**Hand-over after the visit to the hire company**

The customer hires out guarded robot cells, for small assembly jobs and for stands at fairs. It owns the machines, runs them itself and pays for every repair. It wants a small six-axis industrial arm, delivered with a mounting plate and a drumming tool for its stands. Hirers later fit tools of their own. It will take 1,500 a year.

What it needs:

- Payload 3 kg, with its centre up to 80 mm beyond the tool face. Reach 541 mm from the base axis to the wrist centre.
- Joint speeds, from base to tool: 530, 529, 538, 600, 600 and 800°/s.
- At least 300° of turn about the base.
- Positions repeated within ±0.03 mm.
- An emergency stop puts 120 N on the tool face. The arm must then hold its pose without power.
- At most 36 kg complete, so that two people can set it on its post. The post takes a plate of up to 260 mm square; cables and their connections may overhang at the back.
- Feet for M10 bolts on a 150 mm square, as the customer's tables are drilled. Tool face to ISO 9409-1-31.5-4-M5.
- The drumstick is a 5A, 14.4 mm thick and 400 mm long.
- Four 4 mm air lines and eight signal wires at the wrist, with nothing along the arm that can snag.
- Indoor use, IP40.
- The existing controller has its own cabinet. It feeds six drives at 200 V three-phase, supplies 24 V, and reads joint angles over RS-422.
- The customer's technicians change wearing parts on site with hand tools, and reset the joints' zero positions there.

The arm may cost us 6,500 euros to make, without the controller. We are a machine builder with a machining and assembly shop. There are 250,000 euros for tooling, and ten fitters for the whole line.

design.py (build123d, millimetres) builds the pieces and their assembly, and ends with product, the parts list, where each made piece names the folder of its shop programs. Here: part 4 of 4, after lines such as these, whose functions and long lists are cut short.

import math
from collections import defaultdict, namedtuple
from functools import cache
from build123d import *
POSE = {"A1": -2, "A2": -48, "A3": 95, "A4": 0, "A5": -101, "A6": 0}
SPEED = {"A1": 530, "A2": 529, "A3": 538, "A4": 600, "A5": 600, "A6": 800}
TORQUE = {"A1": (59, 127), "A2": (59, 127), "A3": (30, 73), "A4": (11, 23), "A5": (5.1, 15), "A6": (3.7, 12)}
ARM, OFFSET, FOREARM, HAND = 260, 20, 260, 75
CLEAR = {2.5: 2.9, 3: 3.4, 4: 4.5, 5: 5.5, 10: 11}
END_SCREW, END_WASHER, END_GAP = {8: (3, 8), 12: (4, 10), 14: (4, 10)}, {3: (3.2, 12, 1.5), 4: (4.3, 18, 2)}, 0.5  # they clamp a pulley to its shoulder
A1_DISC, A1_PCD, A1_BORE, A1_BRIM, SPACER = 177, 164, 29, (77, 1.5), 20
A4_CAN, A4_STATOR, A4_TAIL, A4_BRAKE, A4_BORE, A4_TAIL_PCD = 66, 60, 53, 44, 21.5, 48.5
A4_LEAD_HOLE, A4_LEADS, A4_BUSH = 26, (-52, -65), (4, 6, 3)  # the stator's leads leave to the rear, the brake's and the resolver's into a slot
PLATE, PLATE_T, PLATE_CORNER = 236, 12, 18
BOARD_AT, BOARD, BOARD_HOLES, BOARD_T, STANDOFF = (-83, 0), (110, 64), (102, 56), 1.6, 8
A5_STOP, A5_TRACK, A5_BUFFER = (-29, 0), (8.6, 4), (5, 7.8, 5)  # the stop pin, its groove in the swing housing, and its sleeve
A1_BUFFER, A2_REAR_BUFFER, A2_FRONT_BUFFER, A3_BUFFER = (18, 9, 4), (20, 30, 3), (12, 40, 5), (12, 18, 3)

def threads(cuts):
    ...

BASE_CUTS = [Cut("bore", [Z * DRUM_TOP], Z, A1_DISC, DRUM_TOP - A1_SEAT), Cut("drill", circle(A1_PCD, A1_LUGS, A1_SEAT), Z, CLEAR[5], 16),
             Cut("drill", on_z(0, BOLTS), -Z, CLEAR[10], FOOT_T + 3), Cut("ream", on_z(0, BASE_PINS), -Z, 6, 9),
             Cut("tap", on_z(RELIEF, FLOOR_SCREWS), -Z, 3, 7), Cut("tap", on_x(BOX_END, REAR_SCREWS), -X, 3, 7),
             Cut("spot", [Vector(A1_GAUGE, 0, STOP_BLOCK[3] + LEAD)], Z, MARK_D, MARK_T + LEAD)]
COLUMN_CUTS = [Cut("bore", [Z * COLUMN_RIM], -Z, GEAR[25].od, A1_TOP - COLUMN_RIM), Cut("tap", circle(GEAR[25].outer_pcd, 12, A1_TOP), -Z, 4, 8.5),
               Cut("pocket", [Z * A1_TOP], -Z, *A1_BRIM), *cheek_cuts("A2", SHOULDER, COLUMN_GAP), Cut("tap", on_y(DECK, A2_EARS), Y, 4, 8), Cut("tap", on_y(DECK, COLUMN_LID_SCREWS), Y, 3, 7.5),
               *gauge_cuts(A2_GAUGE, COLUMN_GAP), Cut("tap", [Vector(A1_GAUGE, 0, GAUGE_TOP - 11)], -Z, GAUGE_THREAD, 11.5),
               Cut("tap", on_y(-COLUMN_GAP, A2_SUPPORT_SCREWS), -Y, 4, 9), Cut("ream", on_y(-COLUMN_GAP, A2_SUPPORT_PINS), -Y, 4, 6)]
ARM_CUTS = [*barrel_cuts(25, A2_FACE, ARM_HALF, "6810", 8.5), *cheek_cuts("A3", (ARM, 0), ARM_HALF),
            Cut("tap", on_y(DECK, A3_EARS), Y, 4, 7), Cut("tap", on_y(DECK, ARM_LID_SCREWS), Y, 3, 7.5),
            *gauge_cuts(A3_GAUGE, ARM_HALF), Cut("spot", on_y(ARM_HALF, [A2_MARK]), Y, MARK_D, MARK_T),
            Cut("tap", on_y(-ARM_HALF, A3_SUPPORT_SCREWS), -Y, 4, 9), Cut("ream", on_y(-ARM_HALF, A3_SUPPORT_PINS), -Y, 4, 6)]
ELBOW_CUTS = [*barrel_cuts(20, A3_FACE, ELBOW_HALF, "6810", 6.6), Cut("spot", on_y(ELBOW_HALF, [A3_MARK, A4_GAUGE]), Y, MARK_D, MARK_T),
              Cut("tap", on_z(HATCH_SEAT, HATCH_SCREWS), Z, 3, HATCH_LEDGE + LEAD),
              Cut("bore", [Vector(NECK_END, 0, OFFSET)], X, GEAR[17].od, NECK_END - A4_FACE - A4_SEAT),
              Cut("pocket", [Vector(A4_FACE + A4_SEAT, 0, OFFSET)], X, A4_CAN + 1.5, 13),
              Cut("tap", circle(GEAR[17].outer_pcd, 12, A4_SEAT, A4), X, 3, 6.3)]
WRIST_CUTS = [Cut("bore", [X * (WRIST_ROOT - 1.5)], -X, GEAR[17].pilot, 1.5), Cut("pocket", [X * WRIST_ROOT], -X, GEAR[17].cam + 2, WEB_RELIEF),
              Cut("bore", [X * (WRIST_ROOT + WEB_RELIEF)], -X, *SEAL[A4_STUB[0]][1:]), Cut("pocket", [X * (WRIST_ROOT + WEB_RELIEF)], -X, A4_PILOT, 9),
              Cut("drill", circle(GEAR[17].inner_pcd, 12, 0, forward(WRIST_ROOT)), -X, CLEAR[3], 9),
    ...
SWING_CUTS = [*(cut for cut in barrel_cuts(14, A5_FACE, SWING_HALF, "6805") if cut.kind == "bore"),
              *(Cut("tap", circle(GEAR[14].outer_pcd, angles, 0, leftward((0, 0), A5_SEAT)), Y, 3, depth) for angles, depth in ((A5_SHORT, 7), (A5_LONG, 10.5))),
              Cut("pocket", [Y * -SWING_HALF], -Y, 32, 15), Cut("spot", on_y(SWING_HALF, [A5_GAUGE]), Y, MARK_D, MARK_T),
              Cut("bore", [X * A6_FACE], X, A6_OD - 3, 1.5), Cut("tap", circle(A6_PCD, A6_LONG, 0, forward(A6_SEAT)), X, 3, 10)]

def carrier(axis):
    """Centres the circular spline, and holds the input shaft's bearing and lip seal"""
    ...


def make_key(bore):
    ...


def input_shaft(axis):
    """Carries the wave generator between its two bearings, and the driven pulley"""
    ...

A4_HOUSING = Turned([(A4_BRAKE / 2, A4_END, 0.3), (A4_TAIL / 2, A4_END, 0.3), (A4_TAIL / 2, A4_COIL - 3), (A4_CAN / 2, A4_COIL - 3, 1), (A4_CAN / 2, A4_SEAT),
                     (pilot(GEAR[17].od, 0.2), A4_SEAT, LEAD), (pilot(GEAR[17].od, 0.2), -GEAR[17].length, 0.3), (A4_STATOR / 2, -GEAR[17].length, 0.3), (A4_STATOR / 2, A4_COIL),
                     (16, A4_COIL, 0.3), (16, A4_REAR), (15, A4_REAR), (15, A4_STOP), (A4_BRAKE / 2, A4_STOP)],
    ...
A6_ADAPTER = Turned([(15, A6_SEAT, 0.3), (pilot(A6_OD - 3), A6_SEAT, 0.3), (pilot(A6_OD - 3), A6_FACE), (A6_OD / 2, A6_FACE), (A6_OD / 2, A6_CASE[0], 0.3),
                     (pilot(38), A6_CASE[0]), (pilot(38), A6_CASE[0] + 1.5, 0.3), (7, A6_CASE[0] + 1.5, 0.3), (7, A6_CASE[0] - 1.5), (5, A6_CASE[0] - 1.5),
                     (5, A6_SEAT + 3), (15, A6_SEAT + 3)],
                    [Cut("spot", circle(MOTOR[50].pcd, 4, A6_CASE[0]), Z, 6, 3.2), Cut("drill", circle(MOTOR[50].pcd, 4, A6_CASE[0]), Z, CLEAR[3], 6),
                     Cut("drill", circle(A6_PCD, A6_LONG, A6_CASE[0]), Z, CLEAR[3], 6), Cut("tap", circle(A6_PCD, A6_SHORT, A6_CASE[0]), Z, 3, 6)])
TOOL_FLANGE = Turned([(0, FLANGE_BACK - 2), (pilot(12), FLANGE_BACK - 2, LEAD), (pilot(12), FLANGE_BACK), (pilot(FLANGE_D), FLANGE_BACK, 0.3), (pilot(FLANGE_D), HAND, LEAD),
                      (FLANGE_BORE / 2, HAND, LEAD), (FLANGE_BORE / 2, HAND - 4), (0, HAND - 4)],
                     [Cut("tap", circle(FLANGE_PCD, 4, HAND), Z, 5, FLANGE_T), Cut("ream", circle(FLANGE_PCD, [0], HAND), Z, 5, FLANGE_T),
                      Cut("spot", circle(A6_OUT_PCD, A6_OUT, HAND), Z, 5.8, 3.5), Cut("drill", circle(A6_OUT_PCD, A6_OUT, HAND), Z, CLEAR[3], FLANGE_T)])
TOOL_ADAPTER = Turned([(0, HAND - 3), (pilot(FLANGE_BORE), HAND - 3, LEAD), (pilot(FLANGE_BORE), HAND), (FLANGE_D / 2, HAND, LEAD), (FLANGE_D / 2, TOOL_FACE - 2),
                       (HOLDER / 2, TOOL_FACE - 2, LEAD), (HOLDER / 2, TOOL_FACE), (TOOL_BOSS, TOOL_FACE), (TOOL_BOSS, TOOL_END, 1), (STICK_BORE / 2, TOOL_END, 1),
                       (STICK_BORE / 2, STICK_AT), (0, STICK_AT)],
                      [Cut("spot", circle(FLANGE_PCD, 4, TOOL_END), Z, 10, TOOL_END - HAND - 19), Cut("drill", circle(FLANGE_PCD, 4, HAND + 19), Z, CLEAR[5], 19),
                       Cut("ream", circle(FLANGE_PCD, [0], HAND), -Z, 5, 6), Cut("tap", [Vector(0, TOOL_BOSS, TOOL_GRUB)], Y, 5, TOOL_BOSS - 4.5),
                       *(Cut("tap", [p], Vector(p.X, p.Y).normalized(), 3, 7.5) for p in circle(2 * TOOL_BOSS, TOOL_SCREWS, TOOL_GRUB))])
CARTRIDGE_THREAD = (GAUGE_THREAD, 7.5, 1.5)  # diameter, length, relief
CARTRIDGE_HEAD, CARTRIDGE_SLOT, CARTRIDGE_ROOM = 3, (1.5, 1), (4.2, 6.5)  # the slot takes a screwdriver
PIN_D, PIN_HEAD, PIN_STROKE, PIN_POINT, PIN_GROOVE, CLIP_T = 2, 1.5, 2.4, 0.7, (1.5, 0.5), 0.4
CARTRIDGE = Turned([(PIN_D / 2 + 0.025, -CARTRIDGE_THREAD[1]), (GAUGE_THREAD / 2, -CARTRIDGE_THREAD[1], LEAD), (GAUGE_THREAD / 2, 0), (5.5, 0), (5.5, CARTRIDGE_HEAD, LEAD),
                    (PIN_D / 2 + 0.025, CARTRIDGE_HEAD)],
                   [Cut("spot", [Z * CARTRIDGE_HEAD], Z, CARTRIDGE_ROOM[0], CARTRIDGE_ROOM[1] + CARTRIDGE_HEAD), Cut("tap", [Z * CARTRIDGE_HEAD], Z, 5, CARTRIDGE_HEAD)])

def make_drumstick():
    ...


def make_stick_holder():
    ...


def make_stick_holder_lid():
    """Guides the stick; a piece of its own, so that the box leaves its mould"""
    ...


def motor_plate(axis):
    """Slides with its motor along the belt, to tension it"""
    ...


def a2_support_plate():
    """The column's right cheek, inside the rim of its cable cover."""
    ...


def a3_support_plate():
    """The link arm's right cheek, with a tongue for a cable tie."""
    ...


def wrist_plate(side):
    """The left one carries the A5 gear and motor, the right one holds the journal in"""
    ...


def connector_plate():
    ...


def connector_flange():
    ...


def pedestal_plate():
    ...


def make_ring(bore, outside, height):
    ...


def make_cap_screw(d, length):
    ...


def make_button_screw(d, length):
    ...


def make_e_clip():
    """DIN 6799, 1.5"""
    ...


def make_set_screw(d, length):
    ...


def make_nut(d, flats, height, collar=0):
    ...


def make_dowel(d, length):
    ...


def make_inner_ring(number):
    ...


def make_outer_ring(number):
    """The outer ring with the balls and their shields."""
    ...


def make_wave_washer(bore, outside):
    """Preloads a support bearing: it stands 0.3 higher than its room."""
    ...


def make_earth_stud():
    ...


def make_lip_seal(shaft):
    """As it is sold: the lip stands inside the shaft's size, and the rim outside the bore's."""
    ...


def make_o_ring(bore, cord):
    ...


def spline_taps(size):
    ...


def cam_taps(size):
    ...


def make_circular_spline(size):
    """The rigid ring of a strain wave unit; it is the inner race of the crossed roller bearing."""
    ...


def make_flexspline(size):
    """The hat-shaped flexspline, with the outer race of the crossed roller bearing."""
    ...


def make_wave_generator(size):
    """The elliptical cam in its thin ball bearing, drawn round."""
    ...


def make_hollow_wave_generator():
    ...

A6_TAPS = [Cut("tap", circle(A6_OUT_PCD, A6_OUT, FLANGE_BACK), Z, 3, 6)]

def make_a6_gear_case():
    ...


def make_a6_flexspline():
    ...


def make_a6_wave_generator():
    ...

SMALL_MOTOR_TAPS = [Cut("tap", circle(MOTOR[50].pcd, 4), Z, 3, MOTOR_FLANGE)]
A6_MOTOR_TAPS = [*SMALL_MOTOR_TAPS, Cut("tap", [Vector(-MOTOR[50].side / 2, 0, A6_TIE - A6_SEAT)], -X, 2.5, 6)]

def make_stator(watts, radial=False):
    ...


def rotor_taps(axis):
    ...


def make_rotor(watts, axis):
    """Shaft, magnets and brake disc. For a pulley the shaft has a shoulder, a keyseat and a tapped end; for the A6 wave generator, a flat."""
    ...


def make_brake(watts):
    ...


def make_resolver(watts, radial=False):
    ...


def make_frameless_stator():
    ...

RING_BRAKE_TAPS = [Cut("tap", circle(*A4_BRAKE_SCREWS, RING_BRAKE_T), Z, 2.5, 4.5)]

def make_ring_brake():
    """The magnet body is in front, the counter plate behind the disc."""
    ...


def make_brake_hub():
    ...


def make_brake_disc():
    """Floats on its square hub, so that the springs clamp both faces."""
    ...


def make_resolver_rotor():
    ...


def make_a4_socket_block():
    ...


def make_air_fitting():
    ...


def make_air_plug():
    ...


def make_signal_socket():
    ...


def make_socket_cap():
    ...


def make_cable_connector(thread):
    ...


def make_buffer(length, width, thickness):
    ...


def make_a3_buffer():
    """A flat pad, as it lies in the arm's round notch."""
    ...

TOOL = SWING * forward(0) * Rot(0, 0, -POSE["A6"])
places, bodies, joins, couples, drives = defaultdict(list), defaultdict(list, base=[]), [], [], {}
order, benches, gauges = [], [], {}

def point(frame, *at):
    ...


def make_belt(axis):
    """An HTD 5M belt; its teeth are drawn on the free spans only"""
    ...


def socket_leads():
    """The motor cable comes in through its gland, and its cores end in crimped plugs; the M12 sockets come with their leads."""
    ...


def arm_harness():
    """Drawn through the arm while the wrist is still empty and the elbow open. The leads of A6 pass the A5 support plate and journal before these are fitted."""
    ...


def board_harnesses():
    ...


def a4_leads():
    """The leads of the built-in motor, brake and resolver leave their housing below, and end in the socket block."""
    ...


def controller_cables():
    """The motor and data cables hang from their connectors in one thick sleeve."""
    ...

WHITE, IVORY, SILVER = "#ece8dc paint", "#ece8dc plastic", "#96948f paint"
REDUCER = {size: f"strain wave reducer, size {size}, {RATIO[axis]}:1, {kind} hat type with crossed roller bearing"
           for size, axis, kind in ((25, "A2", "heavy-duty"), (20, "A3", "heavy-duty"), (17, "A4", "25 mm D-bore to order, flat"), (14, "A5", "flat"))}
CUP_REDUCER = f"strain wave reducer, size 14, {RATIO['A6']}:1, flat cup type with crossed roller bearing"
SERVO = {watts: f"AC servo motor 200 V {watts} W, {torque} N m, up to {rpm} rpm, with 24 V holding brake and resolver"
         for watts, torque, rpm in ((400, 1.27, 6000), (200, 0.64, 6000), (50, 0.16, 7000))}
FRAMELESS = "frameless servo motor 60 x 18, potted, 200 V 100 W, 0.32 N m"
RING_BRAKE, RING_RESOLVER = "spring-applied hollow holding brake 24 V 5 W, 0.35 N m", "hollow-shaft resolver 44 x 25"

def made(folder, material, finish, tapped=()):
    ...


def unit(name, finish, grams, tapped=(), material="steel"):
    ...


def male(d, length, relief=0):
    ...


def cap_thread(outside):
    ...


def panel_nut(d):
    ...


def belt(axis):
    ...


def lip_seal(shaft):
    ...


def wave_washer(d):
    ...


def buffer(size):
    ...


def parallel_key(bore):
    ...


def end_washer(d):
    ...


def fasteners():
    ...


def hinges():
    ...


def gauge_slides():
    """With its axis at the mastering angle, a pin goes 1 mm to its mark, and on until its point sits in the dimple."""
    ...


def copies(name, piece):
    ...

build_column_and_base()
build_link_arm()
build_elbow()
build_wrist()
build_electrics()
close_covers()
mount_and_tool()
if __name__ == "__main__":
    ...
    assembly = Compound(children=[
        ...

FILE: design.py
        *copies("Stick holder", make_stick_holder()),  # Stick holder
        *copies("Stick holder lid", make_stick_holder_lid()),  # Stick holder lid
        *copies("Flexspline 25", make_flexspline(25)),  # Flexspline 25
        *copies("Circular spline 25", make_circular_spline(25)),  # Circular spline 25
        *copies("Wave generator 25", make_wave_generator(25)),  # Wave generator 25
        *copies("Flexspline 20", make_flexspline(20)),  # Flexspline 20
        *copies("Circular spline 20", make_circular_spline(20)),  # Circular spline 20
        *copies("Wave generator 20", make_wave_generator(20)),  # Wave generator 20
        *copies("Flexspline 17", make_flexspline(17)),  # Flexspline 17
        *copies("Circular spline 17", make_circular_spline(17)),  # Circular spline 17
        *copies("Wave generator 17", make_wave_generator(17)),  # Wave generator 17
        *copies("Flexspline 14", make_flexspline(14)),  # Flexspline 14
        *copies("Circular spline 14", make_circular_spline(14)),  # Circular spline 14
        *copies("Wave generator 14", make_wave_generator(14)),  # Wave generator 14
        *copies("Hollow wave generator 25", make_hollow_wave_generator()),  # Hollow wave generator 25
        *copies("A6 gear case", make_a6_gear_case()),  # A6 gear case
        *copies("A6 flexspline", make_a6_flexspline()),  # A6 flexspline
        *copies("A6 wave generator", make_a6_wave_generator()),  # A6 wave generator
        *copies("Stator 400 W", make_stator(400)),  # Stator 400 W
        *copies("Rotor 400 W", make_rotor(400, "A2")),  # Rotor 400 W
        *copies("Brake 400 W", make_brake(400)),  # Brake 400 W
        *copies("Resolver 400 W", make_resolver(400)),  # Resolver 400 W
        *copies("Stator 200 W", make_stator(200)),  # Stator 200 W
        *copies("Rotor 200 W", make_rotor(200, "A3")),  # Rotor 200 W
        *copies("Brake 200 W", make_brake(200)),  # Brake 200 W
        *copies("Resolver 200 W", make_resolver(200)),  # Resolver 200 W
        *copies("Stator 50 W", make_stator(50)),  # Stator 50 W
        *copies("Rotor 50 W", make_rotor(50, "A5")),  # Rotor 50 W
        *copies("Brake 50 W", make_brake(50)),  # Brake 50 W
        *copies("Resolver 50 W", make_resolver(50)),  # Resolver 50 W
        *copies("Rotor 400 W radial", make_rotor(400, "A1")),  # Rotor 400 W radial
        *copies("Resolver 400 W radial", make_resolver(400, True)),  # Resolver 400 W radial
        *copies("Stator 50 W radial", make_stator(50, True)),  # Stator 50 W radial
        *copies("Rotor 50 W radial", make_rotor(50, "A6")),  # Rotor 50 W radial
        *copies("Resolver 50 W radial", make_resolver(50, True)),  # Resolver 50 W radial
        *copies("A4 stator", make_frameless_stator()),  # A4 stator
        *copies("A4 rotor", make_ring(28.05, 36.6, 14)),  # A4 rotor
        *copies("A4 brake", make_ring_brake()),  # A4 brake
        *copies("A4 brake disc", make_brake_disc()),  # A4 brake disc
        *copies("A4 brake hub", make_brake_hub()),  # A4 brake hub
        *copies("A4 resolver", make_ring(32, A4_BRAKE - 0.04, 10)),  # A4 resolver
        *copies("A4 resolver rotor", make_resolver_rotor()),  # A4 resolver rotor
        *copies("A1 belt", make_belt("A1")),  # A1 belt
        *copies("A2 belt", make_belt("A2")),  # A2 belt
        *copies("A3 belt", make_belt("A3")),  # A3 belt
        *copies("A5 belt", make_belt("A5")),  # A5 belt
        *copies("Bearing 688 inner", make_inner_ring("688")),  # Bearing 688 inner
        *copies("Bearing 688 outer", make_outer_ring("688")),  # Bearing 688 outer
        *copies("Bearing 6800 inner", make_inner_ring("6800")),  # Bearing 6800 inner
        *copies("Bearing 6800 outer", make_outer_ring("6800")),  # Bearing 6800 outer
        *copies("Bearing 6902 inner", make_inner_ring("6902")),  # Bearing 6902 inner
        *copies("Bearing 6902 outer", make_outer_ring("6902")),  # Bearing 6902 outer
        *copies("Bearing 6705 inner", make_inner_ring("6705")),  # Bearing 6705 inner
        *copies("Bearing 6705 outer", make_outer_ring("6705")),  # Bearing 6705 outer
        *copies("Bearing 6805 inner", make_inner_ring("6805")),  # Bearing 6805 inner
        *copies("Bearing 6805 outer", make_outer_ring("6805")),  # Bearing 6805 outer
        *copies("Bearing 6807 inner", make_inner_ring("6807")),  # Bearing 6807 inner
        *copies("Bearing 6807 outer", make_outer_ring("6807")),  # Bearing 6807 outer
        *copies("Bearing 6810 inner", make_inner_ring("6810")),  # Bearing 6810 inner
        *copies("Bearing 6810 outer", make_outer_ring("6810")),  # Bearing 6810 outer
        *copies("Lip seal 8", make_lip_seal(8)),  # Lip seal 8
        *copies("Lip seal 10", make_lip_seal(10)),  # Lip seal 10
        *copies("Lip seal 15", make_lip_seal(15)),  # Lip seal 15
        *copies("Lip seal 24", make_lip_seal(24)),  # Lip seal 24
        *copies("Lip seal 25", make_lip_seal(25)),  # Lip seal 25
        *copies("Lip seal 35", make_lip_seal(35)),  # Lip seal 35
        *copies("O ring 66x1.5", make_o_ring(66, 1.5)),  # O ring 66x1.5
        *copies("O ring 91x1.5", make_o_ring(91, 1.5)),  # O ring 91x1.5
        *copies("O ring 53x1", make_o_ring(53, 1)),  # O ring 53x1
        *copies("O ring 74x1.5", make_o_ring(74, 1.5)),  # O ring 74x1.5
        *copies("O ring 45x1", make_o_ring(45, 1)),  # O ring 45x1
        *copies("O ring 64x1.5", make_o_ring(64, 1.5)),  # O ring 64x1.5
        *copies("O ring 36.5x1", make_o_ring(36.5, 1)),  # O ring 36.5x1
        *copies("O ring 53x1.5", make_o_ring(53, 1.5)),  # O ring 53x1.5
        *copies("Wave washer 65", make_wave_washer(60.4, 64.6)),  # Wave washer 65
        *copies("Wave washer 37", make_wave_washer(33.2, 36.6)),  # Wave washer 37
        *copies("Spacer", make_ring(CLEAR[4], 9, SPACER)),  # Spacer
        *copies("Standoff", make_ring(3, 4.2, STANDOFF)),  # Standoff
        *copies("A1 stop buffer", make_buffer(*A1_BUFFER)),  # A1 stop buffer
        *copies("A2 rear buffer", make_buffer(*A2_REAR_BUFFER)),  # A2 rear buffer
        *copies("A2 front buffer", make_buffer(*A2_FRONT_BUFFER)),  # A2 front buffer
        *copies("A3 stop buffer", make_a3_buffer()),  # A3 stop buffer
        *copies("A5 stop buffer", make_ring(*A5_BUFFER)),  # A5 stop buffer
        *copies("A4 socket block", make_a4_socket_block()),  # A4 socket block
        *copies("Motor connector", make_cable_connector(24)),  # Motor connector
        *copies("Data connector", make_cable_connector(20)),  # Data connector
        *copies("Signal socket", make_signal_socket()),  # Signal socket
        *copies("Socket cap", make_socket_cap()),  # Socket cap
        *copies("Drumstick", make_drumstick()),  # Drumstick
        *copies("Earth stud", make_earth_stud()),  # Earth stud
        *copies("Air fitting", make_air_fitting()),  # Air fitting
        *copies("Air plug", make_air_plug()),  # Air plug
        *copies("Dowel 4x8", make_dowel(4, 8)),  # Dowel 4x8
        *copies("Dowel 4x10", make_dowel(4, 10)),  # Dowel 4x10
        *copies("Dowel 5x10", make_dowel(5, 10)),  # Dowel 5x10
        *copies("Dowel 6x16", make_dowel(6, 16)),  # Dowel 6x16
        *copies("Key 2x6", make_key(8)),  # Key 2x6
        *copies("Key 2x8", make_key(34)),  # Key 2x8
        *copies("Key 4x8", make_key(12)),  # Key 4x8
        *copies("Key 5x10", make_key(14)),  # Key 5x10
        *copies("End washer M3", make_ring(*END_WASHER[3])),  # End washer M3
        *copies("End washer M4", make_ring(*END_WASHER[4])),  # End washer M4
        *copies("E clip 1.5", make_e_clip()),  # E clip 1.5
        *copies("Screw M2.5x6", make_cap_screw(2.5, 6)),  # Screw M2.5x6
        *copies("Screw M3x6", make_cap_screw(3, 6)),  # Screw M3x6
        *copies("Screw M3x8", make_cap_screw(3, 8)),  # Screw M3x8
        *copies("Screw M3x10", make_cap_screw(3, 10)),  # Screw M3x10
        *copies("Screw M3x12", make_cap_screw(3, 12)),  # Screw M3x12
        *copies("Screw M3x14", make_cap_screw(3, 14)),  # Screw M3x14
        *copies("Screw M3x16", make_cap_screw(3, 16)),  # Screw M3x16
        *copies("Screw M3x20", make_cap_screw(3, 20)),  # Screw M3x20
        *copies("Screw M3x25", make_cap_screw(3, 25)),  # Screw M3x25
        *copies("Screw M3x30", make_cap_screw(3, 30)),  # Screw M3x30
        *copies("Screw M3x35", make_cap_screw(3, 35)),  # Screw M3x35
        *copies("Screw M4x10", make_cap_screw(4, 10)),  # Screw M4x10
        *copies("Screw M4x12", make_cap_screw(4, 12)),  # Screw M4x12
        *copies("Screw M4x16", make_cap_screw(4, 16)),  # Screw M4x16
        *copies("Screw M4x20", make_cap_screw(4, 20)),  # Screw M4x20
        *copies("Screw M4x30", make_cap_screw(4, 30)),  # Screw M4x30
        *copies("Screw M4x35", make_cap_screw(4, 35)),  # Screw M4x35
        *copies("Screw M5x20", make_cap_screw(5, 20)),  # Screw M5x20
        *copies("Screw M5x25", make_cap_screw(5, 25)),  # Screw M5x25
        *copies("Screw M10x30", make_cap_screw(10, 30)),  # Screw M10x30
        *copies("Button screw M3x6", make_button_screw(3, 6)),  # Button screw M3x6
        *copies("Button screw M3x8", make_button_screw(3, 8)),  # Button screw M3x8
        *copies("Button screw M4x10", make_button_screw(4, 10)),  # Button screw M4x10
        *copies("Set screw M3x4", make_set_screw(3, 4)),  # Set screw M3x4
        *copies("Set screw M5x25", make_set_screw(5, 25)),  # Set screw M5x25
        *copies("Lock nut M3", make_nut(3, 5.5, 2.4, 1.6)),  # Lock nut M3
        *copies("Nut M4", make_nut(4, 7, 3.2)),  # Nut M4
        *copies("Panel nut M8", make_nut(8, 10, 3)),  # Panel nut M8
        *copies("Panel nut M12", make_nut(12, 15, 3)),  # Panel nut M12
        *copies("Lead bush", make_ring(*A4_BUSH)),  # Lead bush
    ])
    product = {
        "name": "Six-axis industrial arm, 3 kg, 541 mm reach",
        "yearly": 1500,
        "pieces": {
            "Pedestal plate": made("pedestal_plate", "mild steel S235", "black paint", threads(pedestal_plate().cuts)),
            "Base": made("base", "aluminium A356", SILVER, threads(BASE_CUTS)),
            "Rotating column": made("rotating_column", "aluminium A356", WHITE, threads(COLUMN_CUTS)),
            "Link arm": made("link_arm", "aluminium A356", WHITE, threads(ARM_CUTS)),
            "Elbow housing": made("elbow_housing", "aluminium A356", WHITE, threads(ELBOW_CUTS)),
            "Wrist fork": made("wrist_fork", "aluminium A356", WHITE, threads(WRIST_CUTS)),
            "Swing housing": made("swing_housing", "aluminium A356", WHITE, threads(SWING_CUTS)),
            "Column belt cover": made("column_belt_cover", "PC-ABS", IVORY),
            "Column cable cover": made("column_cable_cover", "PC-ABS", IVORY),
            "Arm belt cover": made("arm_belt_cover", "PC-ABS", IVORY),
            "Arm cable cover": made("arm_cable_cover", "PC-ABS", IVORY),
            "Wrist cover": made("wrist_cover", "PC-ABS", IVORY),
            "Elbow cover": made("elbow_cover", "PC-ABS", IVORY),
            "Connector plate": made("connector_plate", "aluminium 5052-H32", SILVER, threads(connector_plate().cuts)),
            "Connector flange": made("connector_flange", "aluminium 6061-T6", "aluminium", threads(connector_flange().cuts)),
            "Floor plate": made("floor_plate", "galvanised steel DX51D", "zinc steel"),
            "A1 gear carrier": made("a1_gear_carrier", "aluminium 6061-T6", "aluminium", threads(carrier("A1").cuts)),
            "A2 gear carrier": made("a2_gear_carrier", "aluminium 6061-T6", "aluminium"),
            "A3 gear carrier": made("a3_gear_carrier", "aluminium 6061-T6", "aluminium"),
            "A5 gear carrier": made("a5_gear_carrier", "aluminium 6061-T6", "aluminium"),
            "A1 gear cap": made("a1_gear_cap", "aluminium 6061-T6", "aluminium"),
            "A2 gear cap": made("a2_gear_cap", "aluminium 6061-T6", "aluminium"),
            "A3 gear cap": made("a3_gear_cap", "aluminium 6061-T6", "aluminium"),
            "A5 gear cap": made("a5_gear_cap", "aluminium 6061-T6", "aluminium"),
            "A2 input shaft": made("a2_input_shaft", "alloy steel 42CrMo4", "steel", threads(input_shaft("A2").cuts)),
            "A3 input shaft": made("a3_input_shaft", "alloy steel 42CrMo4", "steel", threads(input_shaft("A3").cuts)),
            "A5 input shaft": made("a5_input_shaft", "alloy steel 42CrMo4", "steel", threads(input_shaft("A5").cuts)),
            "Pulley 30 teeth bore 34": made("pulley_30_teeth_bore_34", "aluminium 7075-T6", "aluminium"),
            "Pulley 30 teeth bore 12": made("pulley_30_teeth_bore_12", "aluminium 7075-T6", "aluminium"),
            "Pulley 24 teeth bore 14": made("pulley_24_teeth_bore_14", "aluminium 7075-T6", "aluminium"),
            "Pulley 20 teeth bore 8": made("pulley_20_teeth_bore_8", "aluminium 7075-T6", "aluminium"),
            "Pulley 16 teeth bore 8": made("pulley_16_teeth_bore_8", "aluminium 7075-T6", "aluminium"),
            "A1 motor plate": made("a1_motor_plate", "mild steel S235", "zinc steel", threads(motor_plate("A1").cuts)),
            "A2 motor plate": made("a2_motor_plate", "mild steel S235", "zinc steel", threads(motor_plate("A2").cuts)),
            "A3 motor plate": made("a3_motor_plate", "mild steel S235", "zinc steel", threads(motor_plate("A3").cuts)),
            "A2 support plate": made("a2_support_plate", "aluminium 6061-T6", WHITE, threads(a2_support_plate().cuts)),
            "A3 support plate": made("a3_support_plate", "aluminium 6061-T6", WHITE, threads(a3_support_plate().cuts)),
            "A5 drive plate": made("a5_drive_plate", "aluminium 7075-T6", "aluminium", threads(wrist_plate(1).cuts)),
            "A5 support plate": made("a5_support_plate", "aluminium 7075-T6", "aluminium", threads(wrist_plate(-1).cuts)),
            "Journal": made("journal", "aluminium 6061-T6", "aluminium"),
            "A5 journal": made("a5_journal", "aluminium 6061-T6", "aluminium"),
            "A5 stop pin": made("a5_stop_pin", "alloy steel 42CrMo4", "blackened steel"),
            "A1 cable sleeve": made("a1_cable_sleeve", "acetal (POM)", "white plastic"),
            "A4 cable sleeve": made("a4_cable_sleeve", "aluminium 6061-T6", "aluminium"),
            "Guide bush": made("guide_bush", "acetal (POM)", "white plastic"),
            "Wrist plug": made("wrist_plug", "acetal (POM)", IVORY),
            "A4 motor housing": made("a4_motor_housing", "aluminium 6061-T6", "aluminium", threads(A4_HOUSING.cuts)),
            "A4 end shield": made("a4_end_shield", "aluminium 6061-T6", "aluminium"),
            "A4 hollow shaft": made("a4_hollow_shaft", "alloy steel 42CrMo4", "steel"),
            "A6 motor adapter": made("a6_motor_adapter", "aluminium 6061-T6", "aluminium", threads(A6_ADAPTER.cuts)),
            "Tool flange": made("tool_flange", "stainless steel 303", "stainless steel", threads(TOOL_FLANGE.cuts)),
            "Base cable bracket": made("base_cable_bracket", "galvanised steel DX51D", "zinc steel"),
            "Column cable bracket": made("column_cable_bracket", "galvanised steel DX51D", "zinc steel"),
            "Wrist cable bracket": made("wrist_cable_bracket", "galvanised steel DX51D", "zinc steel"),
            "Swing cable bracket": made("swing_cable_bracket", "galvanised steel DX51D", "zinc steel"),
            "A4 socket plate": made("a4_socket_plate", "galvanised steel DX51D", "zinc steel"),
            "Mastering cartridge": made("mastering_cartridge", "free-cutting steel 11SMnPb30", "blackened steel", male(*CARTRIDGE_THREAD) + threads(CARTRIDGE.cuts)),
            "Gauge pin 10": made("gauge_pin_10", "stainless steel 303", "stainless steel"),
            "Gauge pin 19": made("gauge_pin_19", "stainless steel 303", "stainless steel"),
            "Gauge spring": made("gauge_spring", "spring steel", "steel"),
            "Mastering mark": made("mastering_mark", "free-cutting steel 11SMnPb30", "blackened steel"),
            "Resolver board": made("resolver_board", "FR4", "green plastic"),
            "Memory board": made("memory_board", "FR4", "green plastic"),
            "Tool adapter": made("tool_adapter", "aluminium 6061-T6", "aluminium", threads(TOOL_ADAPTER.cuts)),
            "Stick holder": made("stick_holder", "PC-ABS", IVORY),
            "Stick holder lid": made("stick_holder_lid", "PC-ABS", IVORY),
            "Flexspline 25": unit(REDUCER[25], "steel", 700),
            "Circular spline 25": unit(REDUCER[25], "blackened steel", 480, threads(spline_taps(25))),
            "Wave generator 25": unit(REDUCER[25], "steel", 130, threads(cam_taps(25))),
            "Flexspline 20": unit(REDUCER[20], "steel", 440),
            "Circular spline 20": unit(REDUCER[20], "blackened steel", 295, threads(spline_taps(20))),
            "Wave generator 20": unit(REDUCER[20], "steel", 75, threads(cam_taps(20))),
            "Flexspline 17": unit(REDUCER[17], "steel", 240),
            "Circular spline 17": unit(REDUCER[17], "blackened steel", 140, threads(spline_taps(17))),
            "Wave generator 17": unit(REDUCER[17], "steel", 40),
            "Flexspline 14": unit(REDUCER[14], "steel", 200),
            "Circular spline 14": unit(REDUCER[14], "blackened steel", 105, threads(spline_taps(14))),
            "Wave generator 14": unit(REDUCER[14], "steel", 25, threads(cam_taps(14))),
            "Hollow wave generator 25": unit(REDUCER[25], "steel", 230),
            "A6 gear case": unit(CUP_REDUCER, "blackened steel", 230),
            "A6 flexspline": unit(CUP_REDUCER, "steel", 90, threads(A6_TAPS)),
            "A6 wave generator": unit(CUP_REDUCER, "steel", 30),
            "Stator 400 W": unit(SERVO[400], "black paint", 760),
            "Rotor 400 W": unit(SERVO[400], "steel", 330, threads(rotor_taps("A2"))),
            "Brake 400 W": unit(SERVO[400], "dark grey paint", 380),
            "Resolver 400 W": unit(SERVO[400], "black plastic", 110),
            "Stator 200 W": unit(SERVO[200], "black paint", 540),
            "Rotor 200 W": unit(SERVO[200], "steel", 250, threads(rotor_taps("A3"))),
            "Brake 200 W": unit(SERVO[200], "dark grey paint", 380),
            "Resolver 200 W": unit(SERVO[200], "black plastic", 110),
            "Stator 50 W": unit(SERVO[50], "black paint", 250, threads(SMALL_MOTOR_TAPS)),
            "Rotor 50 W": unit(SERVO[50], "steel", 90, threads(rotor_taps("A5"))),
            "Brake 50 W": unit(SERVO[50], "dark grey paint", 170),
            "Resolver 50 W": unit(SERVO[50], "black plastic", 50),
            "Rotor 400 W radial": unit(SERVO[400], "steel", 330, threads(rotor_taps("A1"))),
            "Resolver 400 W radial": unit(SERVO[400], "black plastic", 110),
            "Stator 50 W radial": unit(SERVO[50], "black paint", 250, threads(A6_MOTOR_TAPS)),
            "Rotor 50 W radial": unit(SERVO[50], "steel", 90),
            "Resolver 50 W radial": unit(SERVO[50], "black plastic", 50),
            "A4 stator": unit(FRAMELESS, "copper", 190),
            "A4 rotor": unit(FRAMELESS, "steel", 36),
            "A4 brake": unit(RING_BRAKE, "blackened steel", 62, threads(RING_BRAKE_TAPS)),
            "A4 brake disc": unit(RING_BRAKE, "steel", 11),
            "A4 brake hub": unit("square hub for the hollow holding brake, 25 mm D-bore", "steel", 10),
            "A4 resolver": unit(RING_RESOLVER, "copper", 42),
            "A4 resolver rotor": unit(RING_RESOLVER, "steel", 16),
            "A1 belt": belt("A1"),
            "A2 belt": belt("A2"),
            "A3 belt": belt("A3"),
            "A5 belt": belt("A5"),
            "Bearing 688 inner": {"bought": "BEARING 688"},
            "Bearing 688 outer": {"bought": "BEARING 688"},
            "Bearing 6800 inner": {"bought": "BEARING 6800"},
            "Bearing 6800 outer": {"bought": "BEARING 6800"},
            "Bearing 6902 inner": {"bought": "BEARING 6902"},
            "Bearing 6902 outer": {"bought": "BEARING 6902"},
            "Bearing 6705 inner": unit("deep groove ball bearing 6705-2RS", "steel", 2),
            "Bearing 6705 outer": unit("deep groove ball bearing 6705-2RS", "steel", 5),
            "Bearing 6805 inner": {"bought": "BEARING 6805"},
            "Bearing 6805 outer": {"bought": "BEARING 6805"},
            "Bearing 6807 inner": unit("deep groove ball bearing 6807-2RS", "steel", 9),
            "Bearing 6807 outer": unit("deep groove ball bearing 6807-2RS", "steel", 20),
            "Bearing 6810 inner": unit("deep groove ball bearing 6810-2RS", "steel", 16),

            "Bearing 6810 outer": unit("deep groove ball bearing 6810-2RS", "steel", 36),
            "Lip seal 8": lip_seal(8),
            "Lip seal 10": lip_seal(10),
            "Lip seal 15": lip_seal(15),
            "Lip seal 24": lip_seal(24),
            "Lip seal 25": lip_seal(25),
            "Lip seal 35": lip_seal(35),
            "O ring 66x1.5": {"bought": "ORING 66x1.5"},
            "O ring 91x1.5": {"bought": "ORING 91x1.5"},
            "O ring 53x1": {"bought": "ORING 53x1"},
            "O ring 74x1.5": {"bought": "ORING 74x1.5"},
            "O ring 45x1": {"bought": "ORING 45x1"},
            "O ring 64x1.5": {"bought": "ORING 64x1.5"},
            "O ring 36.5x1": {"bought": "ORING 36.5x1"},
            "O ring 53x1.5": {"bought": "ORING 53x1.5"},
            "Wave washer 65": wave_washer(65),
            "Wave washer 37": wave_washer(37),
            "Spacer": unit("spacer sleeve 4.5 x 9 x 20", "zinc steel", 7),
            "Standoff": {"bought": "STANDOFF M3x8"},
            "A1 stop buffer": buffer(A1_BUFFER),
            "A2 rear buffer": buffer(A2_REAR_BUFFER),
            "A2 front buffer": buffer(A2_FRONT_BUFFER),
            "A3 stop buffer": buffer(A3_BUFFER),
            "A5 stop buffer": unit("polyurethane sleeve {} x {} x {}".format(*A5_BUFFER), "grey rubber", 0.2, material="TPU"),
            "Key 2x6": parallel_key(8),
            "Key 2x8": parallel_key(34),
            "Key 4x8": parallel_key(12),
            "Key 5x10": parallel_key(14),
            "End washer M3": end_washer(3),
            "End washer M4": end_washer(4),
            "A4 socket block": unit("socket block, Micro-Fit 2x3 and JST GH 7", "black plastic", 3, material="PA6"),
            "Motor connector": unit("EMC cable gland M24x1.5 for the motor cable", "nickel", 80, male(24, 14), "brass"),
            "Data connector": unit("data cable connector X31, 6 poles, screened", "nickel", 90, male(20, 14), "brass"),
            "Signal socket": unit("M12 panel socket, 8 poles, 30 V 2 A", "nickel", 14, male(12, 8) + cap_thread(True), "brass"),
            "Socket cap": unit("screw cap for an M12 socket", "black plastic", 2, cap_thread(False), "PA6"),
            "Drumstick": unit("drumstick 5A, 14 x 400", "maple", 38, material="maple"),
            "Earth stud": unit("earth stud M4 with captive toothed lock washer", "zinc steel", 2, male(4, 10)),
            "Air fitting": unit("push-in bulkhead union for 4 mm hose, M8x1", "nickel", 5, male(8, 9), "brass"),
            "Air plug": unit("blanking plug 4 mm", "white plastic", 1, material="acetal (POM)"),
            "Panel nut M8": panel_nut(8),
            "Panel nut M12": panel_nut(12),
            "Lead bush": unit("cable grommet bush 4 x 6 x 3", "black rubber", 0.1, material="rubber NBR"),
            **fasteners(),
        },
        "bodies": bodies,
        "joins": joins,
        "joints": [*hinges(), *gauge_slides()],
        "stops": [{"joint": f"{axis} gauge pin", "at": 0, "between": [gauge.clip, gauge.cartridge]} for axis, gauge in gauges.items()],
        "springs": [{"copy": gauge.spring, "from": [gauge.link, point(gauge.place, 0, 0, -CARTRIDGE_ROOM[1])], "to": [f"{axis} gauge pin", point(gauge.place, 0, 0, -PIN_HEAD)]}
                    for axis, gauge in gauges.items()],
        "couples": couples,
        "drives": [{"joint": axis, "by": drives[axis][:2], "rated": TORQUE[axis][0], "peak": TORQUE[axis][1], "speed": SPEED[axis], "brake": True} for axis in POSE],
        "tools": [{"on": "Tool flange-1", "at": point(TOOL, 0, 0, HAND), "payload_kg": 3}],  # with its centre up to 80 mm beyond the flange
        # All supplies come from the controller's cabinet, which holds the six servo amplifiers, the brake drivers and the stop circuit.
        # Motors: 200 V three-phase through the gland X30 and a Mini-Fit pair (600 V, 9 A) to XM1..XM6 (Micro-Fit, 600 V, 8.5 A);
        # 2.6, 2.6, 1.5, 0.9, 0.6 and 0.6 A without end, three times that at the peak.
        # Brakes: 24 V, 0.3 A each, by a pair of their own to the same plugs. The stop button takes both supplies away, and the springs close the brakes.
        # Resolver board: 24 V, fused at 0.5 A, by X31 to J7; from it 5 V for the exciter, and 3.3 V for the logic and RS-422.
        # Resolvers: XP1..XP6 to the difference amplifiers behind J1..J6; each screen is grounded there, and nowhere else.
        # Mastering gauge: X32 to J8. Memory board: J9.
        # Earth: X30 to the stud on the connector plate, and from the stud with each motor's leads to the link whose bare seat it is bolted to.
        # For the tool: eight lines of 30 V, 0.5 A from X76 to X41, and four air hoses.
        "harnesses": [arm_harness(), *socket_leads(), *board_harnesses(), *a4_leads(), controller_cables()],
        "order": order,
        "show": [{"move": {"A2": 4, "A3": -6, "A5": 58}, "seconds": 0.4}, {"move": {"A2": 0, "A3": 0, "A5": 10}, "seconds": 0.4},
                 {"move": {"A2": 4, "A3": -6, "A5": 58}, "seconds": 0.4}, {"move": {"A1": 95, "A2": -34, "A3": 18, "A5": 5}, "seconds": 1},
                 {"move": {"A2": -22, "A3": 8, "A5": 70}, "seconds": 0.4}, {"move": {"A1": -80, "A2": -42, "A3": -25, "A4": 70, "A5": 30, "A6": 180}, "seconds": 1.6},
                 {"move": {"A2": -25, "A3": -35, "A4": 20, "A5": 115}, "seconds": 0.6}, {"move": dict.fromkeys(POSE, 0), "seconds": 1.3}],
        # It is no collaborative arm: its links can crush, and it runs behind a guard that the stop circuit watches.
        "stands": False,
        "mounted": ["Pedestal plate-1"],
        "edge": [1, 0, PLATE / 2],  # the plate tops a post, and has no floor on any side
        # 26.5 kg for the arm, 5.1 for the pedestal plate and 0.5 for the tool.
        "spec": {"grams": 32100, "ip": 40, "mates": [["Tool flange-1", "PCD 31.5"], ["Base-1", "holes 150"]],
                 "loads": [{"on": "Tool flange-1", "newtons": 120, "way": [0, 0, -1], "at": point(TOOL, 0, 0, HAND)}]},  # 3 kg in an emergency stop
    }
